We supply a large retail chain with hobby aircraft under our own label, and its customers now ask for a small camera quadcopter to race indoors through goggles. We need a ducted micro FPV quadcopter, ready to bind and fly.

1. Volume is 20,000 a year at a middle price. The chain reopens prices every year, so keep the piece count low and tell us which bought parts tie us to one source.
2. It flies in the 65 mm class, measured between diagonal motor centres. The guards fit in a 90 x 90 mm square, and the height is at most 50 mm with antennas.
3. Flying mass is at most 32 g, cell included.
4. It takes the stick cell that our customers own: 3.8 V, 0.3 Ah, 75C, 8 g. The body is 11 x 6.4 x 56 mm. One end has a cap 12.6 mm wide, 7 mm high and 8.5 mm long, with an A30 socket. The cell is changed by hand and can't be connected the wrong way round.
5. A charge gives 3.5 minutes at a mean 17 W. Full throttle lifts at least 2.5 times the flying weight.
6. It uses the three-blade propellers already on the shelf: 31 mm across, pushed onto a 1 mm shaft. Nothing may touch the blade tips from the side.
7. Video is digital, 720p at 60 frames, on 5.8 GHz; control is on 2.4 GHz. The picture suits pilots who lean 15 to 25 degrees forward.
8. It survives repeated falls from 2 m onto a hard floor.
9. It may wait five minutes on the start line, powered, at 35 °C, without damage.
10. A pilot changes propellers by hand and the camera with a small screwdriver. Motors and electronics may also need a soldering iron.

**Design reasoning**

**What the numbers ask for**

At 27 g, each rotor carries 6.8 g in a hover. A mean 17 W at 3.8 V is 4.5 A. The cell holds 3.8 V x 0.3 Ah = 1.14 Wh, so 3.5 minutes uses 87% of it. There is no energy to spare for heavy guards.

A 2 m fall brings 0.027 kg x 9.81 x 2 = 0.53 J at 6.3 m/s. That has to go into bending, so the outside must be tough plastic.

**Fitting rings, cell and board into 81 mm**

Motors on a 46 mm square give a 65 mm diagonal. Rings 35 mm across make the outline 81 mm and leave 11 mm between neighbours.

| Choice | Taken | Rejected | Why |
|---|---|---|---|
| Guard | ring 3.4 mm deep, about 0.24 g | duct 10 mm deep, about 0.7 g | four deep ducts add 1.8 g |
| Airframe | one moulding | carbon plate with four clipped rings | four extra pieces, and joints where the blows land |
| Cell | slung below the rings | level with them | cell and rails are 13.7 mm wide, the gap is 11 mm |
| Board | turned 45 degrees | square to the aircraft | its corner holes would lie 14.5 mm from the motor axes, in the blades' path |
| Drive | brushless, direct | brushed | brushes wear quickly at these speeds |

The cell's own balance point lies about 0.5 mm from the middle of the aircraft, although its cap hangs out at the rear.

The blade tips run between 13.6 and 15.8 mm above the floor, inside rings that stand from 12.8 to 16.2 mm. The side gap is at least 0.7 mm. The rings are open above and below, so they protect against walls, not against a finger from above. The motors therefore turn only while armed, and the firmware cuts the current to a rotor as soon as its back EMF shows it blocked; how fast it can do so without tripping on a brushed gate has to be tested. That comes too late for the first stroke, so the manual tells the pilot to disarm before reaching for the aircraft.

**A motor around a 1 mm shaft**

The motor is an outrunner with a 7 x 2 mm stator at 28,000 rpm/V. Its torque constant is 60 / (2π x 28,000) = 0.34 mN m/A, so 5 A gives 1.7 mN m. I estimate 25 g of lift a rotor at 4.4 A and about 55,000 rpm, still to be tested. A hover then needs √(6.8/25), about half that speed.

Two flanged bronze bushings carry the shaft. The smallest common 1 mm ball bearing is 3 mm outside, and the tube inside the stator is only 2.8 mm. Lift pulls the shaft up against a collar under the lower bushing; a brass washer takes the push the other way. End play is 0.15 mm.

The propeller bore is 0.03 mm tight on the shaft, and its stem stops on the bell's boss. That strains the polycarbonate hub by 3%, so at a friction of 0.2 I estimate a grip of roughly 100 N when new. It is too much for fingers, and the pressed collar would have to hold the same pull. Before release the shaft's top end must be made thinner to suit the propellers on the shelf. Neighbouring rotors turn opposite ways, so speeding up one diagonal pair yaws the aircraft.

**Sharing 15 A among four rotors**

Four motors at 4.4 A ask for about 17.5 A, but the A30 plug is rated for 15 A. The board meters the current and holds the sum to 15 A, with up to 22 A for three seconds, which the plug's maker has still to confirm. The electronics share those 15 A, so at a steady full throttle each motor's share is under 3.75 A. Lift follows torque, so a rotor gives about 25 x 3.75/4.4 = 21 g, and the four give about 3.1 times the weight, less the electronics' share.

The plug is keyed: round on one side, square on the other, with a rib. There is no switch; the plug isolates the aircraft. The cell has no fuse of its own; the board meters it and warns the pilot.

**Holding the cell without a latch**

Two straps over the cell and two under it bow inward. Their crowns stand 5.8 mm apart for a 6.4 mm cell, so the straps are the springs. I estimate that the cell slides at 3 N, which is 38 times its weight. A hard nose-first fall exceeds that. The cell can then creep forward by up to 12 mm, as far as the lead allows, before its cap meets the arms that hold the cradle. A tail-first fall pushes it the same way, because the plug lands first. A latch would stop this, but it adds mass and a part to break. The pouch's front end starts 32 mm ahead of the middle, so 12 mm of creep puts it 3.5 mm beyond the guards, where the next blow can pierce it and start a fire. Before release the frame must get a stop that holds the hard cap where it sits; one in front of the soft pouch would crush it in a tail-first fall, because the plug reaches out behind the guards. If the nose gives 3 mm, the cell's share of the fall, 0.008 kg x 9.81 x 2 = 0.16 J, pushes on the stop with about 50 N on average, and with about 100 N at the peak, since the nose gives like a spring. Tail first, the plug lands before the guards, and the stop must take the other 19.3 g: 0.38 J, more than twice as much. Which part of the frame can carry that, clear of the supply lead and without a slide in the mould, has to be worked out, and the cap's hold on the pouch tested in nose-first falls. The model doesn't have this stop yet.

**Seeing ahead, and keeping the gyro quiet**

The canopy fixes the camera at 20 degrees up, the middle of the asked range. Its collar grips the lens head, and two keys behind it stop the camera and keep it level. The collar ends 0.3 mm behind the lens face to stay out of the wide view, so the glass is exposed.

At 55,000 rpm the motors shake at 917 Hz. The board therefore sits on four silicone grommets, each flange squeezed 0.2 mm between frame, board and canopy. The same four screws hold canopy and board.

The control antenna is a 30.6 mm wire, a quarter wave at 2.4 GHz. The video antenna leans aft in the canopy's back.

**Materials and processes at 20,000 a year**

| Piece | Material | Process | What it asks of the shape |
|---|---|---|---|
| Frame | PP | injection moulded, no slides | nothing overlaps from above; shut-offs at 3 degrees |
| Canopy | PP | injection moulded, two slides | openings follow the lens axis or the square to it |
| Motor base, 4 | aluminium 7075-T6 | turned, milled, anodised | seats and bore in one chucking |
| Bell top, 4 | aluminium 7075-T6 | milled, turned, anodised | windows first, fits last |
| Bell wall, 4 | mild steel S235 | turned from tube, blackened | plain ring |
| Main board | FR4, eight layers | etched and reflowed | ears carry the grommets |
| Control antenna | copper | cut and bent | two bends |
| Serial label | PET | die cut | flat |

Bought: wound stators, magnet rings, shafts, bushings, washers, collars, propellers, screws, grommets, camera, video antenna, connectors and the video chip set. The chip set ties us to one source, and the propeller is one maker's type. I expect several makers for the rest, still to be confirmed.

**Wires**

Each motor's three wires are twisted once, pass under the ring and end on pads under the board. The supply lead is about 42 mm long, and its plug is folded back so that its mouth faces the cell. The camera lead runs round the board's front right edge. The video cable has enough slack to lift the canopy aside.

**Assembly and service**

1. Build the motors and screw them to their seats from below.
2. Solder the supply lead, camera lead and control antenna to the loose board, fit the grommets and lower it onto the posts.
3. Turn the frame over and solder the twelve motor wires.
4. Press camera and video antenna into the canopy, plug in the antenna cable, fit the canopy, plug in the camera and drive four screws.
5. Check each motor's sense, press the propellers on with the shaft backed from below, and slide the cell in.

To reach the front screw, a straight 1.5 mm driver passes the collar by 0.3 mm; one much over 2 mm won't. The motor wires are too short to lift the board, so all twelve come off first. I accept that for lighter, tidier wiring.

**Check against the brief**

| Need | Verdict |
|---|---|
| 1. Middle price | not costed; parts, moulds and assembly have to be priced before release |
| 1. Low piece count | not shown: 77 pieces without cell and wires, 40 of them in the motors; whether motors bought complete cost less has to be worked out |
| 1. Single sources named | met for the video chip set and the propeller; the rest to be confirmed |
| 2. Size | met: 65 mm diagonal, 81 x 81 mm over the guards (limit 90 x 90), about 45 mm high (limit 50) |
| 3. Mass | met: 27.3 g (limit 32) |
| 4. Cell | met for fit and polarity; grip to be tested |
| 5. 3.5 minutes at 17 W | to be tested; it takes 87% of the charge, which leaves little for sag and ageing |
| 5. Lift 2.5 times weight | to be tested; about 3.1 expected at 15 A, less the electronics' share |
| 6. Propellers and guards | met at rest, with 0.7 mm or more at the tips; whether a hard blow bends a ring into them is to be tested |
| 7. Video, control and view | met by the chosen units and the 20 degree tilt; range to be tested |
| 8. Falls from 2 m | not met while the cell can creep out past the guards; the rest is to be tested. Cell creep and exposed lens are the weak spots |
| 9. Five minutes' wait | to be tested. The video amplifier is off while disarmed, and the video chip sleeps above 85 °C, so any wait costs video range, and a hot one can cost the picture |
| 10. Service | met for the camera; pulling a propeller off by hand is not met as drawn, by my estimate, and is to be tested with the thinner shaft end; a board change means unsoldering the twelve motor wires and the supply and camera leads |

design.py (build123d, millimetres) builds the pieces and their assembly, and ends with product, the parts list, where each made piece names the folder of its shop programs. Its other words: bodies: what moves as one, the first standing still; joins: how the copies of a body hold; joints: a tree, each at 0 in the pose drawn; cables: drawn only; order: each copy with the way it comes from, and how far; show: about six seconds of the product at work; yearly: how many are made in a year; spec: the ratings, loads, sizes and flows of such a product; drives: what moves each axis; balances: it walks, flies, swims or balances; tolerances: datums, sizes and fits that matter, by piece. Part 1 of 2:

FILE: design.py
"""65 mm single-cell FPV quadcopter with guard rings. The nose points to -y, the left side to +x."""
import functools
import math

from build123d import *


# ---- Layout
MOTOR_XY = 23
POST_R = 18  # 25.5 mm board pattern, turned 45 degrees
POSTS = [(0, -POST_R), (POST_R, 0), (0, POST_R), (-POST_R, 0)]
# Corner: its place, the sense of its rotor (1 is anticlockwise from above) and where a blade points
CORNERS = {
    "front right": (-MOTOR_XY, -MOTOR_XY, -1, 165),
    "front left": (MOTOR_XY, -MOTOR_XY, 1, 100),
    "rear left": (MOTOR_XY, MOTOR_XY, -1, 141),
    "rear right": (-MOTOR_XY, MOTOR_XY, 1, 248),
}

# ---- Frame
RING_R, RING_TOP, RING_BOTTOM, RING_WALL, LIP_R = 17.5, 16.2, 12.8, 0.72, 0.45
RING_BORE = 16.2  # radius at the lower edge
LIP_Z = RING_TOP - LIP_R
SEAT_Z, SEAT_T, SEAT_LOBE_R, SEAT_BORE, SEAT_HOLE = 3.9, 1.2, 1.6, 3.6, 1.6
BASKET_FLAT, BASKET_BEND, BASKET_SLOPE = 7.7, 6.5, 64  # a strut runs flat, bends, and climbs at this angle
STRUT_FLANK = [(7.3, 1.1), (11.15, 3.35), (13.05, 7.25), (15.2, 10.5)]  # ends of tangent arcs, in plan
STRUT_CROTCH = [(11.25, 0), (11.65, 1.3), (13.9, 5.95), (16.5, 9.1)]
STRUT_DRAFT = 0.6
SKID_AT, SKID_D, SKID_Z = 10.3, 1.7, 2.9
BAR_AT, BAR_BOTTOM, BAR_T, BAR_BEND_R = 26.5, 13, 0.75, 34  # the bars between the rings bow inward
BRIDGE_BOTTOM, BRIDGE_T, BRIDGE_SLOPE = 10, 1.1, (3.6, 6.0)
PAD_D, PAD_TOP, PIN_TOP = 4.6, 12, 16.1
PIN_D, PILOT_D = 2.4, 0.95  # the post inside a grommet
CELL_W, CELL_H, STRAP_T = 11, 6.4, 1  # cradle for a 300 mAh stick cell
CRADLE_TOP = CELL_H + 2 * STRAP_T
CRADLE_W, CRADLE_WALL, CRADLE_DRAFT = 11.4, 1.1, 0.07
STRAP_BOW, STRAP_LEAD_IN = 0.25, (0.5, 0.35)  # all four straps bow toward the cell and are its springs; the ramps on their edges
LOW_STRAP, TOP_STRAP = (3.3, 5.3), (8, 10.7)
RAIL_Z = (2.2, 3.6)
HANGER_ANGLE, HANGER_W, HANGER_BOTTOM, HANGER_REACH = 9, 1.9, 6, 21.2

# ---- Motor, from the underside of its base
MOTOR_PCD, MOTOR_THREAD, MOTOR_PITCH, MOTOR_SCREW_L = 6.6, 1.4, 0.3, 3  # three-hole mount of 07xx motors
BASE_LOBE_R, BASE_HUB_R, BASE_FILLET = 1.4, 2.5, 1.5
BASE_T = MOTOR_SCREW_L - SEAT_T  # takes all of the screw that the seat leaves, 1.3 diameters
SHOULDER_D, TUBE_D, TUBE_BORE, TUBE_TOP, LEAD_IN = 3.4, 2.8, 2, 5.1, 0.1
STATOR_D, STATOR_H, STATOR_Z, SLOTS = 7, 2, 2.9, 9
YOKE_D, TOOTH_W, SHOE_T, SLOT_GAP, COIL_RISE = 3.8, 0.6, 0.35, 0.5, 0.45
TERMINAL_T, TERMINAL_END, TERMINAL_W, TERMINAL_H, TERMINAL_Z = 0.3, 7.2, 3.2, 1.5, 1.45
BOND = 0.04  # play of a bonded seat
PRESS = 0.02  # interference of a pressed seat
BELL_D, BELL_Z, BELL_RIM = 9.3, 2.6, 6.1
BELL_BORE, CAP_UNDER = 8.3, 5.6  # the wall is thick enough to close the magnets' flux
CAP_TOP, CAP_CHAMFER, CAP_BOSS_D, CAP_BOSS_TOP = 6.5, 0.25, 2.8, 7.8
SPOKES, SPOKE_W, WINDOW_R, WINDOW_CORNER = 5, 0.6, (1.5, 3.85), 0.55
MAGNET_BORE, MAGNET_H, POLES = 7.3, 2.8, 12  # the ring stops on the bell top's spigot
BELL_LEAD_IN = 0.15
SHAFT_D, SHAFT_L, SHAFT_Z = 1, 14, -1.5
SHAFT_END_D, SHAFT_LEAD_IN = 0.7, 0.3  # the collar stops on the step of the shaft's lower end
PILOT_GRIP, KNURL_D, KNURL_L, KNURL_TEETH = 0.01, 1.09, 1.1, 10  # the seat in the bell top: a pilot centres, a straight knurl holds
BUSH_L, BUSH_FLANGE_D, BUSH_FLANGE_T, BUSH_PLAY = 1.4, 2.6, 0.25, 0.03
WASHER_D, WASHER_T, COLLAR_D, COLLAR_T, END_PLAY = 2.2, 0.25, 2.2, 0.55, 0.15

# ---- Propeller, a stock 1219 three-blade, from the underside of its hub
PROP_D, BLADES, HUB_D, HUB_H, PROP_Z = 31, 3, 4.7, 3.8, 12.6
HUB_GRIP, HUB_LEAD_IN = 0.03, 0.3  # the bore is tight on the shaft over all its length
STEM_D, STEM_H = 2.2, PROP_Z - SEAT_Z - CAP_BOSS_TOP  # a stem under the hub stops on the bell's boss
DISH_D, DISH_DEPTH = 3.6, 0.15
BLADE_EDGE = 0.16
FOIL = [(0, 0), (0.15, 0.35), (0.4, 0.8), (0.65, 1), (0.85, 0.88), (0.95, 0.52), (1, 0)]  # share of the chord from the trailing edge, share of the thickness
# Station, trailing edge (y, z), leading edge (y, z), camber, thickness; the root flares into the hub
BLADE = [
    (1.0, (-0.4, 0.6), (1.7, 3.0), 0.1, 1.15),
    (2.5, (-0.9, 0.55), (3.0, 3.15), 0.3, 1.1),
    (4.5, (-1.65, 0.5), (3.9, 3.35), 0.45, 0.8),
    (7.0, (-2.55, 0.5), (3.6, 3.5), 0.5, 0.58),
    (10.0, (-3.65, 0.6), (2.0, 3.55), 0.45, 0.42),
    (13.0, (-4.7, 0.9), (-0.3, 3.4), 0.35, 0.35),
    (15.8, (-5.75, 1.3), (-2.9, 3.0), 0.2, 0.3),
]

# ---- Main board, in its own axes: +x toward the rear left motor
BOARD_SIZE, BOARD_T, BOARD_Z, BOARD_TURN = 28.5, 1.2, 13.2, 45
BOARD_TOP = BOARD_Z + BOARD_T
EAR_AT, EAR_R, EAR_HOLE = POST_R / math.sqrt(2), 2.7, 3.2
GROMMET_D = 4.6
BOARD_THREAD, BOARD_SCREW_L = 1.2, 4
GROMMET_SQUEEZE = 0.2  # of each flange, between pad, board and canopy
MOTOR_PAD_AT, MOTOR_PAD_ROW = 13.1, (1, 4, 7)
SUPPLY_PADS = {"plus": (12.4, 2.2), "minus": (12.4, 5.2)}
CAMERA_PADS = {"yellow": (-12.5, -6), "black": (-12.5, -7.25), "red": (-12.5, -8.5)}
VIDEO_CHIP_AT, VIDEO_CHIP, VIDEO_CHIP_H = (4.5, -4.5), 7, 1.0
COAX_SOCKET_AT, COAX_SOCKET_H, COAX_PLUG_H = (-5.75, -5.75), 1.25, 2.2  # U.FL
USB_SOCKET_AT = (9.0, 9.0)
WHIP_PAD_AT = (2, 12.8)
LABEL_AT, LABEL, LABEL_T, LABEL_R = (8, 1.6), 10, 0.1, 1

# ---- Camera and canopy
CAMERA_TILT, LENS_AT = 20, (0, -15.4, 30.8)
LENS_D, LENS_HEAD, LENS_GLASS_D, LENS_BARREL_D = 9.6, 4, 7.6, 7
PUPIL_D, LENS_SEAT = 2.2, 0.9  # the inner element, and the depth of the front glass's seat
LENS_GRIP, LENS_CHAMFER, LENS_BACK = 0.08, 0.4, 0.8  # the interference in the canopy's collar; the head's front and back slopes
HOLDER_D, HOLDER_FROM, HOLDER_SQUARE_FROM, HOLDER_W = 8.6, 5, 6.9, 10
# Two keys inside the hood take the holder's square: their ledges stop the camera and their cheeks level it
KEY_SPAN, KEY_H, KEY_DEPTH, KEY_PLAY, KEY_LEAD_IN = (4.25, 5.8), 7.6, (5.9, 7.9), 0.05, 0.3
BARREL_END, HOLDER_EAR_T = 7.6, 1.6
CAMERA_BOARD_AT, CAMERA_BOARD_T, CAMERA_BOARD_W, CAMERA_BOARD_SPAN = 9.6, 0.7, 14, (-8, 6.8)
# JST SH, three pins, side entry, on the back of the camera with its mouth to the right: width, length and height
LEAD_SOCKET, LEAD_SOCKET_AT, LEAD_PLUG, LEAD_PLUG_OUT, LEAD_PITCH = (5, 4.25, 2.9), (-0.5, -4.5), (4, 5, 2), 2, 1
CANOPY_WALL, FOOT_Z, FOOT_HOLE = 0.8, PIN_TOP, 1.6
FOOT_TOP = FOOT_Z + CANOPY_WALL
# The hood's crest (y, z) from cheek to tail, and how far (y, z) each point falls away at the hood's side
HOOD = [
    ((-14.4, 15), (2.8, 0)), ((-13.9, 20.6), (1.9, 0)), ((-12.6, 24.4), (1.3, 0)), ((-10.6, 29.2), (1.1, -0.1)),
    ((-8.5, 34.0), (0.9, -0.5)), ((-6.2, 35.8), (0.5, -0.8)), ((-2, 36.3), (0, -0.8)), ((1.7, 34.6), (-0.3, -0.6)),
    ((4.4, 31.4), (-0.4, -0.3)), ((5.9, 27.3), (-0.6, 0)), ((7.5, 23), (-0.6, 0)), ((9.6, 19.6), (-0.5, -0.2)),
    ((12.6, 17.5), (0, -0.2)), ((16, 16.6), (0, 0)),
]
HOOD_HALF = (7.1, 6.5)  # half width at the feet and at the crest
HOOD_CREST = 37
BEAD_W, BEAD_H, LEG_BEAD_W = 0.8, 0.25, 0.55  # the raised rims along the hood's edges and the side legs, and round the nose's slot
HOOD_PLAN = [(8, -8.0), (6.1, -7.1), (4.8, -5.7), (4.2, -3), (4.0, 0), (4.0, 3), (3.3, 5.6), (2.9, 8), (2.6, 12), (2.1, 15.6)]
TOP_WINDOW = (5.2, 5.7, 12.4)  # width, and from where to where behind the lens's face
TAIL_HOLES, TAIL_HOLES_AT, TAIL_HOLE_PITCH, TAIL_HOLE_D = 4, 29.5, 2.2, 1.6  # their middle, behind the lens's face
TAIL_FOOT = (14.2, 2.5)  # from y, radius
COLLAR_DS, COLLAR_FROM, COLLAR_TO = (11.3, 12.5), 0.3, 8.2
SIGHT_AT, SIGHT_L = 2.4, 3  # the rib on top of the collar
NOSE_W, NOSE_SLOT, TOE = 5.4, (1.6, 5, -9.2), (-20.4, 1.8)  # slot: width, length, place under the lens; toe: y, radius
NOSE_LINE = [(-12.3, 25.4), (-14.8, 18.3), (-16.2, FOOT_TOP)]  # it ends behind the screw's head
CHEEK_NOTCH = [(3.4, -7.9), (4.4, -8.6), (5.0, -11.4), (6.1, -13.0), (6.1, -15)]  # seen along the lens
LEG_OUTER, LEG_INNER = [(7.05, -11.75), (11.4, -9.2), (19.5, -1.7)], [(7.05, -11.0), (9.2, -6.0), (16.4, 1.6)]
LEG_ROOT = [(6.3, -12.15), (6.3, -11.75)]  # inside the cheek
LEG_FOOT_R, LEG_ANGLE, LEG_SLOT_W, LEG_SWEEP = 2.35, 43, 1.3, 3.6
LEG_SLOTS = [(9.7, 3.2), (5.9, 3.2), (2.8, 1.5)]  # distance from the post, length
ANTENNA_AT, ANTENNA_NECK, ANTENNA_D, ANTENNA_L = (0, 5.6, 32.4), 2.9, 4.8, 11.4
ANTENNA_TAIL, ANTENNA_SHOULDER, ANTENNA_SKIN = 7, 7.5, 0.35
SOCKET_D, SOCKET_BORE, ANTENNA_GRIP = 4.7, 3.2, 0.08  # the bore lets the U.FL plug through
WHIP_D, WHIP_RISE, WHIP_BEND_R, WHIP_KNEE, WHIP_TOP = 0.4, 1.9, 1, (2.0, 4.6), (3.4, -1.0, 33.5)  # 31 mm quarter-wave wire

CELL_MID = STRAP_T + CELL_H / 2
CELL_SPAN, CELL_CAP, CELL_SOCKET = (-32, 24), (12.6, 8.5, 7), (4.6, 4.8, 2.8)
CAP_BEVEL, PLUG_POCKET, PLUG_KEY = 0.6, 4.2, (0.9, 0.3)  # plugged in, the lead has 3.6 from the sleeve to the cap, and rises over its bevel at R4.5
CONTACT_D = 1.4
PLUG, PLUG_PITCH, PLUG_PIN_D, LEAD_D = (6, 8.4, 4.4), 2, 1, 1.5
LEAD_Z = -(PLUG[2] + LEAD_D) / 2  # the wires run along the plug's underside, so that its mouth faces the way they come
SLEEVE_FROM, SLEEVE_TAPER, SHRINK_T = 5.4, (-0.8, -2.6), 0.3
SOLDER_TAIL_T, CAPACITOR_D, CAPACITOR_L, CAPACITOR_AT = 0.5, 4, 5.4, (-0.9, -0.6)  # its place (y, z)
PLUG_AT, PLUG_TURN, PLUG_ROLL = (27.5, 39.5), 121, 42  # it lies on the slant of its sleeve

# ---- Wires
WIRE_COLOURS = {"red": "#d8301e plastic", "black": "black rubber", "yellow": "#e6c422 plastic"}
# In the motor's axes: the three wires make one turn round this line, and then fan out to their pads
MOTOR_LEAD_WAY, TWIST_R, TWIST_STEPS = [(-9.9, 0.4, 1.55), (-13.1, 1.4, 2.3), (-16.2, 3.1, 4.1)], 0.46, 6
MOTOR_LEAD_FAN = [(-18.2, 2, 6.4), (-18.4, 3.9, 6.5), (-18.2, 5.8, 6.4)]
SUPPLY_LEAD_WAYS = {
    "plus": [(7.5, 15.2, 6.6), (10.5, 18.2, 3.0), (13.4, 25.0, 1.4), (17.0, 30.2, 3.0)],
    "minus": [(6.4, 16.0, 7.8), (8.7, 19.3, 1.9), (11.7, 25.1, 0.8), (16.1, 31.4, 2.0)],
}
CAMERA_LEAD_WAYS = {  # in the board's axes
    "yellow": [(-12.1, 2.1, 9.3), (-14.3, -4.0, 4.0)],
    "black": [(-13.0, 1.0, 8.6), (-14.2, -5.2, 4.6)],
    "red": [(-13.7, 1.5, 7.2), (-14.4, -6.7, 4.9)],
}
CAMERA_LOOP_AT, CAMERA_LOOP_R, CAMERA_LOOP_DRIFT = (-13.9, 0.6), 1.9, 0.2  # round the board's edge: centre (x, z), radius, and y from point to point
COAX_WAY = [(-0.7, 2.9, 23.7), (-5.0, 5.2, 19.6), (-5.9, 3.0, 16.5), (-1.2, -2.1, 16.1)]  # slack enough to lift the canopy

MIN_Z = (Align.CENTER, Align.CENTER, Align.MIN)
MAX_Z = (Align.CENTER, Align.CENTER, Align.MAX)
# x across, y up and z forward along the lens, from the middle of the lens's face
CAMERA = Plane(LENS_AT, x_dir=(1, 0, 0), z_dir=Vector(0, -1, 0).rotate(Axis.X, -CAMERA_TILT))
ANTENNA = Plane(ANTENNA_AT, x_dir=(1, 0, 0), z_dir=CAMERA.y_dir)
# Square to the lens, the way the canopy leaves its mould: y runs back from the lens's face
CANOPY_DRAW = Plane(LENS_AT, x_dir=(1, 0, 0), z_dir=CAMERA.y_dir)
BOARD = Location((0, 0, BOARD_Z), (0, 0, BOARD_TURN))
MOTORS = {name: Location((x, y, SEAT_Z), (0, 0, math.degrees(math.atan2(y, x)))) for name, (x, y, _, _) in CORNERS.items()}


def polar(r, degrees):
    return r * math.cos(math.radians(degrees)), r * math.sin(math.radians(degrees))


def both_sides(half):
    """A closed outline from its right half."""
    return [*half, *((-x, y) for x, y in reversed(half) if x)]


def turned(profile):
    """A solid of revolution about z, from (radius, z) corners."""
    with BuildPart() as body:
        with BuildSketch(Plane.XZ):
            with BuildLine():
                Polyline(*profile, close=True)
            make_face()
        revolve(axis=Axis.Z)
    return body.part


def prism(plane, corners, half_length):
    """An outline on a plane, drawn out to both sides."""
    with BuildPart() as body:
        with BuildSketch(plane):
            with BuildLine():
                Polyline(*corners, close=True)
            make_face()
        extrude(amount=half_length, both=True)
    return body.part


# ================================================================ Frame
@functools.cache
def basket_room(depth, rim):
    """The bowl that the struts follow, grown by depth; rim: its corners from the ring's lower edge upward."""
    bend, centre = BASKET_BEND + depth, Vector(BASKET_FLAT, SEAT_Z + BASKET_BEND)
    arc = [centre + Vector(*polar(bend, a - 90)) for a in (0, BASKET_SLOPE / 2, BASKET_SLOPE)]
    with BuildPart() as bowl:
        with BuildSketch(Plane.XZ):
            with BuildLine():
                ThreePointArc(*arc)
                Polyline(arc[2], *rim, (0, rim[-1][1]), (0, SEAT_Z - depth), arc[0])
            make_face()
        revolve(axis=Axis.Z)
    return bowl.part


def duct_room():
    """What the ring and its struts enclose."""
    return basket_room(0, ((RING_BORE, RING_BOTTOM), (RING_R - LIP_R - 0.2, LIP_Z)))


def duct_core():
    """The same, sunk a little into struts and ring, and open upward."""
    return basket_room(0.06, ((RING_BORE + 0.03, RING_BOTTOM), (RING_R - LIP_R, LIP_Z), (RING_R - LIP_R, RING_TOP + 1)))


@functools.cache
def duct():
    """A guard ring with three forked struts and the motor's seat; +x points away from the aircraft's middle."""
    with BuildPart() as strut:
        with BuildSketch(-Plane.XY.offset(RING_TOP)):
            with BuildLine():
                for ends, way in ((STRUT_FLANK, (1, 0)), (STRUT_CROTCH, (0, 1))):
                    for start, end in zip(ends, ends[1:]):
                        way = TangentArc(start, end, tangent=way) % 1
                Line(STRUT_FLANK[-1], STRUT_CROTCH[-1])
                Polyline(STRUT_FLANK[0], (SEAT_BORE / 4, STRUT_FLANK[0][1]), (SEAT_BORE / 4, 0))
                mirror(about=Plane.XZ)
            make_face()
        extrude(amount=RING_TOP, taper=STRUT_DRAFT)
    with BuildPart() as part:
        with BuildSketch():
            RegularPolygon(MOTOR_PCD / 2 + 2 * SEAT_LOBE_R, 3)
        extrude(amount=RING_TOP)
        with PolarLocations(0, 3):
            add(strut.part)
        add(basket_room(SEAT_T, ((RING_R - 0.25, RING_BOTTOM - 0.6), (RING_R - 0.12, LIP_Z - 0.1), (RING_R - LIP_R, LIP_Z))), mode=Mode.INTERSECT)
        with PolarLocations(SKID_AT, 3):
            with Locations((0, 0, SKID_Z)):
                Cone(SKID_D / 2 - 0.25, SKID_D / 2 - 0.1, SEAT_T - 0.2, align=MIN_Z)
        add(duct_room(), mode=Mode.SUBTRACT)
        with BuildSketch(Plane.XZ):
            with BuildLine():
                lip = ThreePointArc((RING_R, LIP_Z), (RING_R - LIP_R, RING_TOP), (RING_R - 2 * LIP_R, LIP_Z))
                Polyline(lip @ 1, (RING_BORE, RING_BOTTOM), (RING_BORE + RING_WALL, RING_BOTTOM), (RING_R - 0.22, LIP_Z - LIP_R), lip @ 0)
            make_face()
        revolve(axis=Axis.Z)
        Cylinder(SEAT_BORE / 2, RING_TOP, mode=Mode.SUBTRACT)
        with PolarLocations(MOTOR_PCD / 2, 3):
            Cylinder(SEAT_HOLE / 2, RING_TOP, mode=Mode.SUBTRACT)
    return part.part


def ring_places():
    return [Location((0, 0, -SEAT_Z)) * place for place in MOTORS.values()]


def ring_links():
    """The outer bar and the inner bridge with its board post, between the two rear rings."""
    half = MOTOR_XY - RING_BORE + 1.5
    with BuildPart() as part:
        with BuildSketch(Plane.YZ):
            with BuildLine():
                top = ThreePointArc((BAR_AT - LIP_R - 0.05, LIP_Z), (BAR_AT, RING_TOP - 0.05), (BAR_AT + LIP_R + 0.05, LIP_Z))
                Polyline(top @ 1, (BAR_AT + BAR_T / 2, BAR_BOTTOM), (BAR_AT - BAR_T / 2, BAR_BOTTOM), top @ 0)
            make_face()
        revolve(axis=Axis((0, BAR_AT + BAR_BEND_R, 0), (0, 0, 1)))
        Box(2 * half, 2 * (BAR_AT + BAR_BEND_R), 2 * RING_TOP + 1, mode=Mode.INTERSECT)
        side = both_sides([(half, BRIDGE_BOTTOM), (half, LIP_Z + 0.1), (BRIDGE_SLOPE[1], LIP_Z + 0.1), (BRIDGE_SLOPE[0], PAD_TOP - 0.2)])
        across = both_sides([(BRIDGE_T / 2 - 0.12, BRIDGE_BOTTOM - 1), (BRIDGE_T / 2, RING_TOP)])
        with Locations((0, POST_R)):
            add(prism(Plane.XZ, side, BRIDGE_T) & prism(Plane.YZ, across, half + 1))
            add(turned([(0, BRIDGE_BOTTOM - 0.2), (PAD_D / 2 - 0.5, BRIDGE_BOTTOM - 0.2), (PAD_D / 2 - 0.02, BRIDGE_BOTTOM + 1), (PAD_D / 2, PAD_TOP),
                        (PIN_D / 2 + 0.03, PAD_TOP), (PIN_D / 2 - 0.02, PIN_TOP), (PILOT_D / 2 + 0.02, PIN_TOP), (PILOT_D / 2 - 0.02, PAD_TOP), (0, PAD_TOP)]))
        with Locations(*ring_places()[2:]):
            add(duct_core(), mode=Mode.SUBTRACT)
    return part.part


def hanger():
    """The hooked arm from the inside of a ring to a corner of the cradle, along +x from the ring's middle."""
    with BuildPart() as part:
        with BuildSketch(Plane.XZ) as side:
            with BuildLine():
                Polyline((RING_R - LIP_R, LIP_Z + 0.1), (RING_R + 0.15, LIP_Z + 0.1), (RING_R + 0.6, CRADLE_TOP - 0.3), (HANGER_REACH - 1.5, CRADLE_TOP - 0.1), (HANGER_REACH, CRADLE_TOP - 0.1),
                         (HANGER_REACH, CRADLE_TOP - STRAP_T + 0.1), (HANGER_REACH - 2.4, HANGER_BOTTOM), (RING_BORE + 0.6, HANGER_BOTTOM), (RING_BORE + 0.3, RING_BOTTOM), close=True)
            make_face()
            fillet(side.vertices().group_by(Axis.Y)[0], 1.2)
        extrude(amount=HANGER_W, both=True)
        add(prism(Plane.YZ, both_sides([(HANGER_W / 2 - 0.15, HANGER_BOTTOM - 1), (HANGER_W / 2, RING_TOP)]), MOTOR_XY), mode=Mode.INTERSECT)
    return part.part


def strap(span, z, way):
    """A strap across the cradle at height z, bowed up (way = 1) or down, with a ramp on both edges that meet the cell."""
    half, (near, far), (run, drop) = CRADLE_W / 2, span, STRAP_LEAD_IN
    bend_r = (half**2 + STRAP_BOW**2) / (2 * STRAP_BOW)
    back, face = (z + way * (STRAP_BOW + side * STRAP_T / 2) for side in (-1, 1))
    with BuildPart() as part:
        with BuildSketch(Plane.YZ):
            Polygon((near, back), (far, back), (far, face - way * drop), (far - run, face), (near + run, face), (near, face - way * drop), align=None)
        revolve(axis=Axis((0, 0, face - way * bend_r), (0, 1, 0)))
        with Locations((0, 0, z)):
            Box(CRADLE_W + CRADLE_WALL, 2 * MOTOR_XY, 4 * STRAP_T, mode=Mode.INTERSECT)
    return part.part


def cradle():
    """Two side rails, two straps over the cell and two under it."""
    inner, outer = CRADLE_W / 2, CRADLE_W / 2 + CRADLE_WALL
    lean, edge = 0.15, 0.05
    straps = [strap((near + edge, far - edge), z, way) for (near, far), z, way in ((LOW_STRAP, STRAP_T / 2 + edge, 1), (TOP_STRAP, CRADLE_TOP - STRAP_T / 2 - edge, -1))]
    with BuildPart() as part:
        add(prism(Plane.XZ, both_sides([(outer - CRADLE_DRAFT, 0), (outer + CRADLE_DRAFT, CRADLE_TOP)]), TOP_STRAP[1]))
        side = [(0, RAIL_Z[0]), (LOW_STRAP[0] - lean, RAIL_Z[0]), (LOW_STRAP[0], 0), (LOW_STRAP[1], 0), (LOW_STRAP[1] + lean, RAIL_Z[0] + 0.6), (TOP_STRAP[0] + 0.4, CRADLE_TOP - 1.8),
                (TOP_STRAP[1], CRADLE_TOP - 1.5), (TOP_STRAP[1], CRADLE_TOP), (TOP_STRAP[0], CRADLE_TOP), (LOW_STRAP[0] + 0.7, RAIL_Z[1]), (0, RAIL_Z[1])]
        add(prism(Plane.YZ, both_sides(side), CELL_W), mode=Mode.INTERSECT)
        add(prism(Plane.XZ, both_sides([(inner, 0), (inner + CRADLE_DRAFT, CRADLE_TOP)]), MOTOR_XY), mode=Mode.SUBTRACT)
        add(straps + [band.mirror(Plane.XZ) for band in straps])
    return part.part


@functools.cache
def make_frame():
    with BuildPart() as frame:
        with Locations(*ring_places()):
            add(duct())
        links = ring_links()
        with PolarLocations(0, 4):
            add(links)
        arm = hanger()
        for place, (_, _, sense, _) in zip(ring_places(), CORNERS.values()):
            add(place * Rot(0, 0, 180 + sense * HANGER_ANGLE) * arm)
        add(cradle())
    return frame.part


# ================================================================ Canopy
@functools.cache
def hood_body(depth):
    """The crowned body of the hood, depth under its skin, open to the floor of the mould."""
    span, sections = HOOD_HALF[0] + 1, []
    for x in (-span, 0, span):
        share = (x / 7) ** 2
        crest = [Vector(0, y + share * dy, z + share * dz) for (y, z), (dy, dz) in HOOD]
        ahead = [(crest[min(k + 1, len(crest) - 1)] - crest[max(k - 1, 0)]).normalized() for k in range(len(crest))]
        points = [p + Vector(x, depth * way.Z, -depth * way.Y) for p, way in zip(crest, ahead)]
        run = [0]
        for (a, _), (b, _) in zip(HOOD, HOOD[1:]):
            run.append(run[-1] + math.dist(a, b))
        floor = [Vector(x, points[-1].Y, FOOT_Z - 3 - depth), Vector(x, points[0].Y, FOOT_Z - 3 - depth)]
        sections.append(Wire([Edge.make_spline(points, parameters=run), *Wire.make_polygon([points[-1], *floor, points[0]], close=False).edges()]))
    return Solid.make_loft(sections)


def hood_outline(inset=0):
    """What lies within the hood's outlines from above and from the front, less inset."""
    plan = [(x - inset, y) for x, y in HOOD_PLAN]
    with BuildPart() as part:
        with BuildSketch(Plane.XY.offset(FOOT_Z - 2)):
            with BuildLine():
                edge = Spline(*plan)
                Polyline((0, -MOTOR_XY), (plan[0][0], -MOTOR_XY), edge @ 0)
                Line(edge @ 1, (0, plan[-1][1]))
                mirror(about=Plane.YZ)
            make_face()
        extrude(amount=HOOD_CREST)
        add(prism(Plane.XZ, both_sides([(HOOD_HALF[0] - inset, FOOT_Z - inset), (HOOD_HALF[1] - inset, HOOD_CREST + 1)]), MOTOR_XY + 1), mode=Mode.INTERSECT)
    return part.part


def nose_leg(under=False):
    """The front leg from the side, or with under all that lies behind and below it."""
    top, knee, toe = (Vector(p) for p in NOSE_LINE)
    back = (top - knee).normalized().rotate(Axis.Z, -90) * CANOPY_WALL
    with BuildPart() as part:
        with BuildSketch(Plane.YZ):
            with BuildLine():
                Line(top + back, knee + back)
                TangentArc(knee + back, (toe.X, FOOT_Z), tangent=knee - top)
                if under:
                    Polyline((toe.X, FOOT_Z), (top.X + 2, FOOT_Z), (top.X + 2, (top + back).Y), top + back)
                else:
                    Polyline((toe.X, FOOT_Z), (-POST_R, FOOT_Z), (-POST_R, FOOT_TOP), toe)
                    TangentArc(knee, toe, tangent=knee - top)
                    Polyline(knee, top, top + back)
            make_face()
        extrude(amount=NOSE_W / 2, both=True)
    return part.part


def leg_plate(plan, thickness):
    """A plate of this plan on the grommets, swept up into the cheek."""
    with BuildPart() as part:
        with BuildSketch(Plane.XY.offset(FOOT_Z)):
            add(plan)
        extrude(amount=CANOPY_WALL + LEG_SWEEP - 1)
        with BuildSketch(Plane.XZ):
            with Locations((HOOD_HALF[0] - 0.2, FOOT_Z + thickness)):
                RectangleRounded(MOTOR_XY, MOTOR_XY, LEG_SWEEP, align=(Align.MIN, Align.MIN))
        extrude(amount=MOTOR_XY, both=True, mode=Mode.SUBTRACT)
    return part.part


def side_leg():
    """The flat slotted leg that sweeps from the left cheek to the left post, with a bead along its front edge."""
    with BuildSketch() as plan:
        with BuildLine():
            for root, knee, end in (LEG_OUTER, LEG_INNER):
                TangentArc(knee, root, tangent=Line(end, knee) % 1)
            Polyline(LEG_OUTER[0], *LEG_ROOT, LEG_INNER[0])
            Line(LEG_OUTER[-1], LEG_INNER[-1])
        make_face()
        with Locations((POST_R, 0)):
            Circle(LEG_FOOT_R)
    with BuildSketch() as bead:
        with BuildLine():
            root, knee, end = (Vector(p) for p in LEG_OUTER)
            inward = Vector(*polar(LEG_BEAD_W, LEG_ANGLE + 90))
            for shift in (Vector(), inward):
                TangentArc(knee + shift, root + shift, tangent=Line(end + shift, knee + shift) % 1)
            Line(root, root + inward)
            Line(end, end + inward)
        make_face()
    plates = [leg_plate(plan.sketch, CANOPY_WALL), leg_plate(bead.sketch, CANOPY_WALL + BEAD_H)]
    with BuildPart() as part:
        add(plates)
        with BuildSketch(Plane.XY.offset(FOOT_Z + CANOPY_WALL / 2)):
            for distance, length in LEG_SLOTS:
                with Locations(Vector(POST_R, 0) - Vector(*polar(distance, LEG_ANGLE))):
                    SlotOverall(length, LEG_SLOT_W, rotation=LEG_ANGLE)
        extrude(amount=2 * CANOPY_WALL, dir=CANOPY_DRAW.z_dir, both=True, mode=Mode.SUBTRACT)
    return part.part


def nose_slot(rim=0):
    """The slot in the front leg, grown by rim and drawn out along the lens."""
    with BuildPart() as slot:
        with BuildSketch(CAMERA.offset(-COLLAR_TO)):
            with Locations((0, NOSE_SLOT[2])):
                SlotOverall(NOSE_SLOT[1] + 2 * rim, NOSE_SLOT[0] + 2 * rim, rotation=90)
        extrude(amount=COLLAR_TO)
    return slot.part


def camera_key():
    """The left one of the two keys, in the camera's axes."""
    (inner, outer), (root, tip), cheek = KEY_SPAN, KEY_DEPTH, HOLDER_W / 2 + KEY_PLAY
    section = [(inner, -root), (inner, -HOLDER_SQUARE_FROM), (cheek, -HOLDER_SQUARE_FROM), (cheek + 0.01, KEY_LEAD_IN - tip), (cheek + KEY_LEAD_IN / 2, -tip), (outer - 0.05, -tip), (outer, -root)]
    with BuildPart() as key:
        add(prism(Plane.XZ, section, KEY_H))
        add(prism(Plane.YZ, both_sides([(KEY_H / 2 - 0.1, -tip - 1), (KEY_H / 2, 1 - root)]), HOLDER_W), mode=Mode.INTERSECT)
    return key.part


@functools.cache
def make_canopy():
    outline, field, key = hood_outline(), hood_outline(BEAD_W), camera_key()
    with BuildPart() as canopy:
        add(hood_body(-BEAD_H))
        add(field, mode=Mode.SUBTRACT)
        add(hood_body(0))
        add(outline, mode=Mode.INTERSECT)
        # Lens collar with its sighting rib, and the socket for the antenna
        front, rear = (d / 2 for d in COLLAR_DS)
        with Locations(CAMERA):
            add(turned([(0, -COLLAR_FROM), (front - 0.3, -COLLAR_FROM), (front, -COLLAR_FROM - 0.3), (rear, -COLLAR_TO), (0, -COLLAR_TO)]))
            with Locations(Location((0, front - 0.1, -SIGHT_AT), (180 + 8, 0, 0))):
                Cone(0.3, 0.75, SIGHT_L, align=MIN_Z)
                with Locations((0, 0, SIGHT_L)):
                    Cone(0.75, 0.3, 0.5, align=MIN_Z)
        with Locations(ANTENNA):
            Cone(SOCKET_D / 2 + 0.15, SOCKET_D / 2, 6, align=MAX_Z)
        add(hood_body(CANOPY_WALL), mode=Mode.SUBTRACT)
        with BuildSketch(CAMERA.offset(-COLLAR_TO - 3)):
            with BuildLine():
                Polyline(*both_sides(CHEEK_NOTCH), close=True)
            make_face()
        extrude(amount=COLLAR_TO + 3, mode=Mode.SUBTRACT)
        with Locations(CAMERA):
            add([key, key.mirror(Plane.YZ)])
        # Four legs
        nose = nose_leg()
        add([nose, nose.translate(CAMERA.z_dir * BEAD_H) & nose_slot(LEG_BEAD_W)])
        leg = side_leg()
        add([leg, leg.mirror(Plane.YZ)])
        with BuildSketch(Plane.XY.offset(FOOT_Z)):
            with Locations((0, (TAIL_FOOT[0] + POST_R + 0.5) / 2)):
                Rectangle(2 * TAIL_FOOT[1], POST_R + 0.5 - TAIL_FOOT[0])
            with Locations((0, POST_R + 0.5)):
                Circle(TAIL_FOOT[1])
            with BuildLine():
                flank = Line((NOSE_W / 2, -POST_R), (TOE[1], TOE[0] - 0.6))
                TangentArc(flank @ 1, (-TOE[1], TOE[0] - 0.6), tangent=flank % 1)
                Polyline((-TOE[1], TOE[0] - 0.6), (-NOSE_W / 2, -POST_R), flank @ 0)
            make_face()
        extrude(amount=CANOPY_WALL)
        # Openings
        with Locations(CAMERA):
            Cylinder(LENS_D / 2, COLLAR_TO, align=MAX_Z, mode=Mode.SUBTRACT)
        add(nose_slot(), mode=Mode.SUBTRACT)
        with Locations(ANTENNA):
            Cylinder(SOCKET_BORE / 2, 2 * ANTENNA_TAIL, mode=Mode.SUBTRACT)
        with BuildSketch(CANOPY_DRAW.offset(COLLAR_DS[1] / 2 + 0.1)):
            with Locations((0, (TOP_WINDOW[1] + TOP_WINDOW[2]) / 2)):
                RectangleRounded(TOP_WINDOW[0], TOP_WINDOW[2] - TOP_WINDOW[1], 0.9)
        extrude(amount=5, mode=Mode.SUBTRACT)
        with BuildSketch(CANOPY_DRAW):
            with Locations((0, TAIL_HOLES_AT)), GridLocations(0, TAIL_HOLE_PITCH, 1, TAIL_HOLES):
                Circle(TAIL_HOLE_D / 2)
        extrude(amount=6, both=True, mode=Mode.SUBTRACT)
        with Locations(*(Location((*post, FOOT_Z + CANOPY_WALL / 2), (-CAMERA_TILT, 0, 0)) for post in POSTS)):
            Cylinder(FOOT_HOLE / 2, 2 * CANOPY_WALL, mode=Mode.SUBTRACT)
    return canopy.part


# ================================================================ Propellers
def blade_line(row):
    """Trailing edge, middle and leading edge of a blade's mean line at one station."""
    x, (y0, z0), (y1, z1), camber, _ = row
    return [Vector(x, y0, z0), Vector(x, (y0 + y1) / 2, (z0 + z1) / 2 + camber), Vector(x, y1, z1)]


def blade_section(row):
    mean = Edge.make_spline(blade_line(row), parameters=[0, 1, 2])
    lifts = [(mean @ s, Vector(0, 0, BLADE_EDGE + full * (row[-1] / (mean % s).Y - BLADE_EDGE)) / 2) for s, full in FOIL]
    back, belly = (Edge.make_spline([p + side * lift for p, lift in lifts], parameters=[s for s, _ in FOIL]) for side in (1, -1))
    return Face(Wire([back, Edge.make_line(back @ 1, belly @ 1), belly, Edge.make_line(belly @ 0, back @ 0)]))


@functools.cache
def propeller(sense):
    sections = [blade_section(row) for row in BLADE]
    with BuildPart() as blade:
        loft(sections)
        Cylinder(PROP_D / 2, 4 * HUB_H, rotation=(0, 0, 180), mode=Mode.INTERSECT)
    with BuildPart() as prop:
        Cylinder(HUB_D / 2, HUB_H, align=MIN_Z, rotation=(0, 0, 90))
        chamfer(prop.edges().filter_by(GeomType.CIRCLE), 0.15)
        with PolarLocations(0, BLADES):
            add(blade.part)
        Cylinder(STEM_D / 2, STEM_H, align=MAX_Z)
        bore = (SHAFT_D - HUB_GRIP) / 2
        add(turned([(0, -STEM_H), (bore + HUB_LEAD_IN / 2, -STEM_H), (bore, HUB_LEAD_IN - STEM_H), (bore, HUB_H - DISH_DEPTH), (DISH_D / 2 - DISH_DEPTH, HUB_H - DISH_DEPTH), (DISH_D / 2, HUB_H), (0, HUB_H)]),
            mode=Mode.SUBTRACT)
        if sense < 0:
            mirror(about=Plane.XZ, mode=Mode.REPLACE)
    return prop.part


def make_propeller_ccw():
    return propeller(1)


def make_propeller_cw():
    return propeller(-1)


# ================================================================ Motor
def base_outline():
    """Three screw lobes round a hub."""
    with BuildSketch() as plate:
        Circle(BASE_HUB_R)
        with PolarLocations(MOTOR_PCD / 4, 3):
            SlotCenterToCenter(MOTOR_PCD / 2, 2 * BASE_LOBE_R)
        fillet([v for v in plate.vertices() if abs(math.hypot(v.X, v.Y) - BASE_HUB_R) < 0.01 and abs(v.Y) > 0.01], BASE_FILLET)
    return plate.sketch


def make_motor_base():
    with BuildPart() as base:
        extrude(base_outline(), amount=BASE_T)
        add(turned([(0, BASE_T), (SHOULDER_D / 2, BASE_T), (SHOULDER_D / 2, STATOR_Z), (TUBE_D / 2, STATOR_Z), (TUBE_D / 2, TUBE_TOP - LEAD_IN), (TUBE_D / 2 - LEAD_IN, TUBE_TOP), (0, TUBE_TOP)]))
        Cylinder(TUBE_BORE / 2, TUBE_TOP, align=MIN_Z, mode=Mode.SUBTRACT)
        with PolarLocations(MOTOR_PCD / 2, 3):
            Cylinder(MOTOR_THREAD / 2, BASE_T, align=MIN_Z, mode=Mode.SUBTRACT)
    return base.part


def bell_window():
    """One opening between two spokes, about +x."""
    with BuildSketch() as window:
        Circle(WINDOW_R[1])
        apex = SPOKE_W / 2 / math.sin(math.pi / SPOKES)
        with Locations((apex, 0)):
            Polygon((0, 0), polar(BELL_D, -180 / SPOKES), polar(BELL_D, 180 / SPOKES), align=None, mode=Mode.INTERSECT)
        Circle(WINDOW_R[0], mode=Mode.SUBTRACT)
        fillet([v for v in window.vertices() if abs(v.Y) > 0.01], WINDOW_CORNER)
    return window.sketch


def make_bell_top():
    spigot = (BELL_BORE + PRESS) / 2
    window = bell_window()
    with BuildPart() as top:
        add(turned([(SHAFT_D / 2, CAP_UNDER), (spigot - LEAD_IN, CAP_UNDER), (spigot, CAP_UNDER + LEAD_IN), (spigot, BELL_RIM), (BELL_D / 2, BELL_RIM), (BELL_D / 2, CAP_TOP - CAP_CHAMFER),
                    (BELL_D / 2 - CAP_CHAMFER, CAP_TOP), (CAP_BOSS_D / 2, CAP_TOP), (CAP_BOSS_D / 2, CAP_BOSS_TOP), (SHAFT_D / 2, CAP_BOSS_TOP)]))
        with BuildSketch(Plane.XY.offset(CAP_UNDER)):
            with PolarLocations(0, SPOKES):
                add(window)
        extrude(amount=CAP_TOP - CAP_UNDER, mode=Mode.SUBTRACT)
    return top.part


def make_bell_wall():
    with BuildPart() as wall:
        with BuildSketch(Plane.XY.offset(BELL_Z)):
            Circle(BELL_D / 2)
            Circle(BELL_BORE / 2, mode=Mode.SUBTRACT)
        extrude(amount=BELL_RIM - BELL_Z)
        chamfer(wall.edges().filter_by(GeomType.CIRCLE).group_by(SortBy.RADIUS)[0].sort_by(Axis.Z)[0], BELL_LEAD_IN)
    return wall.part


def make_magnet_ring():
    with BuildPart() as ring:
        with BuildSketch(Plane.XY.offset(CAP_UNDER)):
            Circle((BELL_BORE - BOND) / 2)
            Circle(MAGNET_BORE / 2, mode=Mode.SUBTRACT)
            with PolarLocations(MAGNET_BORE / 2, POLES):
                Rectangle(0.5, 0.2, mode=Mode.SUBTRACT)
        extrude(amount=-MAGNET_H)
        chamfer(ring.edges().filter_by(GeomType.CIRCLE).group_by(SortBy.RADIUS)[-1], BELL_LEAD_IN)
    return ring.part


@functools.cache
def make_stator_stack():
    with BuildPart() as stack:
        with BuildSketch(Plane.XY.offset(STATOR_Z)):
            Circle(STATOR_D / 2)
            Circle(STATOR_D / 2 - SHOE_T, mode=Mode.SUBTRACT)
            with PolarLocations(STATOR_D / 2, SLOTS, start_angle=180 / SLOTS):
                Rectangle(3 * SHOE_T, SLOT_GAP, mode=Mode.SUBTRACT)
            with PolarLocations((STATOR_D - SHOE_T) / 4, SLOTS):
                Rectangle((STATOR_D - SHOE_T) / 2, TOOTH_W)
            Circle(YOKE_D / 2)
            Circle((TUBE_D + BOND) / 2, mode=Mode.SUBTRACT)
        extrude(amount=STATOR_H)
        chamfer(stack.edges().filter_by(GeomType.CIRCLE).group_by(SortBy.RADIUS)[0], 2 * LEAD_IN)
    return stack.part

def make_stator_winding():
    inner, outer, low = YOKE_D / 2 + 0.1, STATOR_D / 2 - SHOE_T - 0.15, STATOR_Z - COIL_RISE
    with BuildPart() as coil:
        for r in (inner, outer):
            with BuildSketch(Plane.YZ.offset(r)):
                with Locations((0, STATOR_Z + STATOR_H / 2)):
                    RectangleRounded(0.64 * r, STATOR_H + 2 * COIL_RISE, 0.4)
        loft()
        with Locations((0, 0, STATOR_Z)):
            Box(STATOR_D, TOOTH_W, STATOR_H, align=MIN_Z, mode=Mode.SUBTRACT)
    with BuildPart() as winding:
        with PolarLocations(0, SLOTS):
            add(coil.part)
        add(turned([(inner - 0.1, low - 0.2), (inner + 0.4, low - 0.2), (inner + 0.4, low + 0.1), (inner - 0.1, low + 0.1)]))
        with BuildSketch(Plane.XY.offset(BASE_T + TERMINAL_T)):
            with PolarLocations(inner + 0.15, 3, start_angle=160, angular_range=60):
                Circle(0.15)
        extrude(amount=low - 0.1 - BASE_T - TERMINAL_T)
    return winding.part


def make_stator_terminal():
    """The stator's solder tongue with the sleeve over its three joints."""
    with BuildPart() as terminal:
        with BuildSketch(Plane.XY.offset(BASE_T)):
            Circle(BASE_HUB_R)
            Rectangle(TERMINAL_END - 1, TERMINAL_W - 0.6, align=(Align.MAX, Align.CENTER))
            Circle(SHOULDER_D / 2 + 0.05, mode=Mode.SUBTRACT)
        extrude(amount=TERMINAL_T)
        with BuildSketch(Plane.YZ.offset(-TERMINAL_END)):
            with Locations((0, TERMINAL_Z)):
                RectangleRounded(TERMINAL_W, TERMINAL_H, 0.5)
        extrude(amount=3.2)
    return terminal.part


def make_motor_shaft():
    with BuildPart() as shaft:
        end, body, step = SHAFT_END_D / 2, SHAFT_D / 2, -BUSH_FLANGE_T - END_PLAY - SHAFT_Z
        add(turned([(0, 0), (end - LEAD_IN, 0), (end, SHAFT_LEAD_IN), (end, step), (body, step), (body, SHAFT_L - SHAFT_LEAD_IN), (body - LEAD_IN, SHAFT_L), (0, SHAFT_L)]))
        with Locations((0, 0, CAP_UNDER + KNURL_L - SHAFT_Z)):
            Cylinder((SHAFT_D + PILOT_GRIP) / 2, CAP_BOSS_TOP - CAP_UNDER - KNURL_L, align=MIN_Z)
        with BuildSketch(Plane.XY.offset(CAP_UNDER - SHAFT_Z)):
            with PolarLocations(KNURL_D / 2 - 0.1, KNURL_TEETH):
                RegularPolygon(0.1, 4)
        extrude(amount=KNURL_L)
    return shaft.part


def make_bushing():
    bore, seat = (SHAFT_D + BUSH_PLAY) / 2, (TUBE_BORE + PRESS) / 2
    return turned([(bore, BUSH_FLANGE_T - LEAD_IN), (bore + LEAD_IN, BUSH_FLANGE_T), (BUSH_FLANGE_D / 2, BUSH_FLANGE_T), (BUSH_FLANGE_D / 2, 0), (seat, 0), (seat, SHAFT_LEAD_IN - BUSH_L),
                   (seat - LEAD_IN, -BUSH_L), (bore + LEAD_IN, -BUSH_L), (bore, LEAD_IN - BUSH_L)])


def plain_ring(bore, outside, height):
    return turned([(bore / 2, 0), (outside / 2, 0), (outside / 2, height), (bore / 2, height)])


def make_thrust_washer():
    return plain_ring(SHAFT_D + 0.1, WASHER_D, WASHER_T)


def make_shaft_collar():
    return plain_ring(SHAFT_END_D - PRESS, COLLAR_D, COLLAR_T)


def cross_screw(d, length, head_d, head_h):
    with BuildPart() as screw:
        Cylinder(head_d / 2, head_h, align=MIN_Z)
        fillet(screw.edges().sort_by(Axis.Z)[-1], 0.6 * head_h)
        Cylinder(d / 2, length, align=MAX_Z)
        for turn in (0, 90):
            add(Rot(0, 0, turn) * prism(Plane.XZ, both_sides([(0.1 * head_d, 0.15), (0.3 * head_d, head_h)]), 0.06 * head_d), mode=Mode.SUBTRACT)
    return screw.part


def make_motor_screw():
    return cross_screw(MOTOR_THREAD, MOTOR_SCREW_L, 2.6, 0.6)


def make_board_screw():
    head, washer = cross_screw(BOARD_THREAD, BOARD_SCREW_L, 2.3, 0.85), plain_ring(2, 3.4, 0.3)
    with BuildPart() as screw:
        add([head, washer])
        fillet(screw.edges().filter_by(GeomType.CIRCLE).group_by(SortBy.RADIUS)[-1].sort_by(Axis.Z)[-1], 0.15)
    return screw.part


# ================================================================ Main board and what stands on it
def board_edge():
    """Start, middle and end of the arcs of four hollow sides and four ears."""
    waist, ear = BOARD_SIZE / 2, Vector(EAR_AT, EAR_AT)
    hollow = (EAR_AT**2 + (waist - EAR_AT) ** 2 - EAR_R**2) / (2 * (EAR_R + EAR_AT - waist))
    touch = ear + (Vector(waist + hollow, 0) - ear).normalized() * EAR_R
    side, round_ear = [(touch.X, -touch.Y), (waist, 0), touch], [touch, ear + Vector(*polar(EAR_R, 45)), (touch.Y, touch.X)]
    return [[tuple(Vector(p).rotate(Axis.Z, turn))[:2] for p in arc] for turn in range(0, 360, 90) for arc in (side, round_ear)]


def make_main_board():
    with BuildPart() as board:
        with BuildSketch():
            with BuildLine():
                for arc in board_edge():
                    ThreePointArc(*arc)
            make_face()
            with GridLocations(2 * EAR_AT, 2 * EAR_AT, 2, 2):
                Circle(EAR_HOLE / 2, mode=Mode.SUBTRACT)
        extrude(amount=BOARD_T)
    return board.part


def make_grommet():
    bore, waist, rim = PIN_D / 2, EAR_HOLE / 2, GROMMET_D / 2
    low, high = PAD_TOP - GROMMET_SQUEEZE, PIN_TOP + GROMMET_SQUEEZE
    with BuildPart() as grommet:
        add(turned([(bore, low), (rim, low), (rim, BOARD_Z), (waist, BOARD_Z), (waist, BOARD_TOP), (rim, BOARD_TOP), (rim, high), (bore, high)]))
        rims = grommet.edges().filter_by(GeomType.CIRCLE).group_by(SortBy.RADIUS)[-1].sort_by(Axis.Z)
        fillet([rims[0], rims[-1]], 0.5)
    return grommet.part


def make_video_chip():
    with BuildPart() as chip:
        Box(VIDEO_CHIP, VIDEO_CHIP, VIDEO_CHIP_H, align=MIN_Z)
    return chip.part


def make_serial_label():
    with BuildPart() as label:
        with BuildSketch():
            RectangleRounded(LABEL, LABEL, LABEL_R)
        extrude(amount=LABEL_T)
    return label.part


def make_usb_socket():
    """JST SH, four pins at 1.0, top entry, without its solder tails and tabs"""
    with BuildPart() as socket:
        Box(6, 2.9, 4.25, align=MIN_Z)
        with Locations((0, 0, 1.2)):
            Box(5, 2, 3.05, align=MIN_Z, mode=Mode.SUBTRACT)
            with GridLocations(1, 0, 4, 1):
                Box(0.2, 0.6, 2.2, align=MIN_Z)
    return socket.part


def make_coax_socket():
    """U.FL receptacle."""
    with BuildPart() as socket:
        Box(2.6, 2.6, 0.35, align=MIN_Z)
        Cylinder(1, COAX_SOCKET_H, align=MIN_Z)
    return socket.part


def make_coax_plug():
    """U.FL plug, its crimp toward +y."""
    with BuildPart() as plug:
        with Locations((0, 0, 0.45)):
            Cylinder(1.25, COAX_PLUG_H - 0.45, align=MIN_Z)
        with Locations((0, 1.8, COAX_PLUG_H - 0.55)):
            Box(1.2, 2.4, 1.0)
        Cylinder(1 - PRESS / 2, COAX_SOCKET_H, align=MIN_Z, mode=Mode.SUBTRACT)
    return plug.part


def whip_corners():
    foot = (BOARD * Location((*WHIP_PAD_AT, BOARD_T))).position
    return [foot, foot + Vector(0, 0, WHIP_RISE), Vector(*WHIP_KNEE, BOARD_TOP + WHIP_RISE), Vector(WHIP_TOP)]


def make_control_antenna():
    with BuildPart() as whip:
        with BuildLine() as path:
            FilletPolyline(*whip_corners(), radius=WHIP_BEND_R)
        with BuildSketch(Plane(whip_corners()[0])):
            Circle(WHIP_D / 2)
        sweep(path=path.wire())
    return whip.part


# ================================================================ Camera, z forward from the lens's face
def make_lens_barrel():
    head, glass = (LENS_D + LENS_GRIP) / 2, LENS_GLASS_D / 2
    return turned([(glass, -LENS_SEAT), (glass, -0.15), (glass + 0.15, 0), (head - LENS_CHAMFER, 0), (head, -LENS_CHAMFER), (head, -LENS_HEAD), (LENS_BARREL_D / 2, -LENS_HEAD - LENS_BACK), (LENS_BARREL_D / 2, -BARREL_END),
                   (PUPIL_D / 2, -BARREL_END), (PUPIL_D / 2, -LENS_SEAT - 0.5), (glass - 0.5, -LENS_SEAT)])


def make_lens_glass():
    with BuildPart() as glass:
        with BuildSketch(Plane.XZ):
            with BuildLine():
                dome = TangentArc((0, 0.3), (LENS_GLASS_D / 2, -0.4), tangent=(1, 0))
                Polyline(dome @ 1, (LENS_GLASS_D / 2, -LENS_SEAT), (0, -LENS_SEAT), dome @ 0)
            make_face()
        revolve(axis=Axis.Z)
    return glass.part


def make_lens_element():
    with BuildPart() as element:
        with Locations((0, 0, -LENS_SEAT - 0.1)):
            Cylinder((PUPIL_D - BOND) / 2, LENS_HEAD, align=MAX_Z)
        fillet(element.edges().filter_by(GeomType.CIRCLE), 0.7)
    return element.part


def make_lens_holder():
    with BuildPart() as holder:
        with BuildSketch(Plane.XY.offset(-CAMERA_BOARD_AT)):
            RectangleRounded(HOLDER_W, HOLDER_W, 0.6)
        extrude(amount=CAMERA_BOARD_AT - HOLDER_SQUARE_FROM)
        with BuildSketch(Plane.XY.offset(-CAMERA_BOARD_AT)):
            SlotCenterToCenter(CAMERA_BOARD_W + 0.6, 2, rotation=-50)
        extrude(amount=HOLDER_EAR_T)
        with Locations((0, 0, -HOLDER_FROM)):
            Cylinder(HOLDER_D / 2, HOLDER_SQUARE_FROM - HOLDER_FROM, align=MAX_Z)
        Cylinder((LENS_BARREL_D + BOND) / 2, CAMERA_BOARD_AT, align=MAX_Z, mode=Mode.SUBTRACT)
    return holder.part


def make_image_sensor():
    with BuildPart() as sensor:
        with Locations((0, 0, -CAMERA_BOARD_AT)):
            Box(5.2, 4.2, 0.7, align=MIN_Z)
    return sensor.part


def make_camera_board():
    low, high = CAMERA_BOARD_SPAN
    with BuildPart() as board:
        with Locations((0, (low + high) / 2, -CAMERA_BOARD_AT)):
            Box(CAMERA_BOARD_W, high - low, CAMERA_BOARD_T, align=MAX_Z)
        with Locations((0, 2, -CAMERA_BOARD_AT - CAMERA_BOARD_T)):
            Box(6, 6, 0.8, align=MAX_Z)  # video encoder
        with Locations(*((x, y, -CAMERA_BOARD_AT) for x in (-6, 6) for y in (-2.5, 2.8))):
            Box(0.9, 1.5, 0.7, align=MIN_Z)
        with Locations((0, 5.8, -CAMERA_BOARD_AT), (4, 5.8, -CAMERA_BOARD_AT)):
            Box(2.4, 1.4, 0.6, align=MIN_Z)
    return board.part


def make_camera_socket():
    """JST SH, its floor on z = 0 and its mouth toward +y, without solder tails and tabs"""
    with BuildPart() as socket:
        Box(*LEAD_SOCKET, align=(Align.CENTER, Align.MAX, Align.MIN))
        with Locations((0, 0, LEAD_SOCKET[2] / 2)):
            Box(LEAD_PLUG[0] - PRESS, LEAD_PLUG[1] - LEAD_PLUG_OUT, LEAD_PLUG[2] - PRESS, align=(Align.CENTER, Align.MAX, Align.CENTER), mode=Mode.SUBTRACT)
            with Locations((0, 0, LEAD_PLUG[2] / 2)):
                Box(1.1, LEAD_PLUG[1] - LEAD_PLUG_OUT, 0.5, align=(Align.CENTER, Align.MAX, Align.CENTER), mode=Mode.SUBTRACT)
    return socket.part


def make_camera_plug():
    """JST SH, with its key and finger grips, as it sits in the socket."""
    with BuildPart() as plug:
        with Locations((0, LEAD_PLUG_OUT, LEAD_SOCKET[2] / 2)):
            Box(*LEAD_PLUG, align=(Align.CENTER, Align.MAX, Align.CENTER))
            chamfer(plug.edges().group_by(Axis.Y)[0], 0.3)
            Box(LEAD_SOCKET[0], LEAD_PLUG_OUT / 2, LEAD_PLUG[2], align=(Align.CENTER, Align.MAX, Align.CENTER))
            with Locations((0, 0, LEAD_PLUG[2] / 2)):
                Box(1, LEAD_PLUG[1] - 0.5, 0.4, align=(Align.CENTER, Align.MAX, Align.CENTER))
    return plug.part


# ================================================================ Video antenna, z along it from its seat
def make_antenna_sleeve():
    foot, body, neck = (SOCKET_BORE + ANTENNA_GRIP) / 2, ANTENNA_D / 2, ANTENNA_NECK / 2
    outside = [(foot - 0.4, -ANTENNA_TAIL), (foot, 0.8 - ANTENNA_TAIL), (foot, 0), (body - 0.4, 0), (body, 0.6), (body, ANTENNA_SHOULDER), (neck, ANTENNA_SHOULDER + 1.8), (neck, ANTENNA_L)]
    inside = [(neck - 0.4, ANTENNA_L), (neck - 0.4, ANTENNA_SHOULDER + 1.6), (body - ANTENNA_SKIN, ANTENNA_SHOULDER - 0.2), (body - ANTENNA_SKIN, 0.8), (0.5, 0.8), (0.5, -ANTENNA_TAIL)]
    with BuildPart() as sleeve:
        add(turned(outside + inside))
        rings = sleeve.edges().filter_by(GeomType.CIRCLE).filter_by(lambda e: e.radius > neck - 0.1 and abs(e.center().Z - ANTENNA_SHOULDER - 0.9) < 0.95)
        fillet(rings, 1.2)
    return sleeve.part


def make_antenna_balun():
    """The brass half of the sleeve dipole"""
    r, top = ANTENNA_D / 2 - ANTENNA_SKIN, ANTENNA_SHOULDER - 0.2
    return turned([(r, 0.8), (r, top), (0.25, top), (0.25, top - 0.2), (r - 0.15, top - 0.2), (r - 0.15, 0.8)])


def make_antenna_whip():
    with BuildPart() as whip:
        with BuildLine() as path:
            FilletPolyline((0, 0, -ANTENNA_TAIL), (0, 0, ANTENNA_L + 1.4), (8.5, 4.7, ANTENNA_L + 3.7), radius=1.6)
        with BuildSketch(Plane.XY.offset(-ANTENNA_TAIL)):
            Circle(0.25)
        sweep(path=path.wire())
    return whip.part


# ================================================================ Cell and supply plug
def make_cell_pouch():
    with BuildPart() as pouch:
        with Locations((0, sum(CELL_SPAN) / 2, CELL_MID)):
            Box(CELL_W, CELL_SPAN[1] - CELL_SPAN[0], CELL_H)
        fillet(pouch.edges().filter_by(lambda e: e.center().Y < CELL_SPAN[1] - 1), 0.7)
    return pouch.part


def contact_places():
    return [Location((side * PLUG_PITCH / 2, CELL_SPAN[1], CELL_MID), (-90, 0, 0)) for side in (-1, 1)]


def make_cell_contact():
    """One pole, from the pouch's tab to the mouth of the socket."""
    length = CELL_CAP[1] + CELL_SOCKET[1] - 0.3
    return turned([(0, 0), (CONTACT_D / 2, 0), (CONTACT_D / 2, length), (PLUG_PIN_D / 2, length), (PLUG_PIN_D / 2, CELL_CAP[1]), (0, CELL_CAP[1])])


def make_cell_cap():
    with BuildPart() as cap:
        with Locations((0, CELL_SPAN[1] + CELL_CAP[1] / 2, CELL_MID)):
            Box(*CELL_CAP)
        chamfer(cap.edges().filter_by(Axis.X).group_by(Axis.Y)[-1], CAP_BEVEL)
        fillet(cap.edges().filter_by(Axis.Y), 0.3)
        with Locations(*contact_places()):
            Cylinder((CONTACT_D - PRESS) / 2, CELL_CAP[1], align=MIN_Z, mode=Mode.SUBTRACT)
    return cap.part


def make_cell_socket():
    """A30 socket, the mirror image of the plug's mouth: the groove for the rib lies on top, where the wires come."""
    with BuildPart() as socket:
        with BuildSketch(Plane((0, CELL_SPAN[1] + CELL_CAP[1], CELL_MID), x_dir=(1, 0, 0), z_dir=(0, 1, 0))):
            add(plug_mouth(0))
            with GridLocations(PLUG_PITCH, 0, 2, 1):
                Circle((CONTACT_D - PRESS) / 2, mode=Mode.SUBTRACT)
        extrude(amount=CELL_SOCKET[1])
    return socket.part
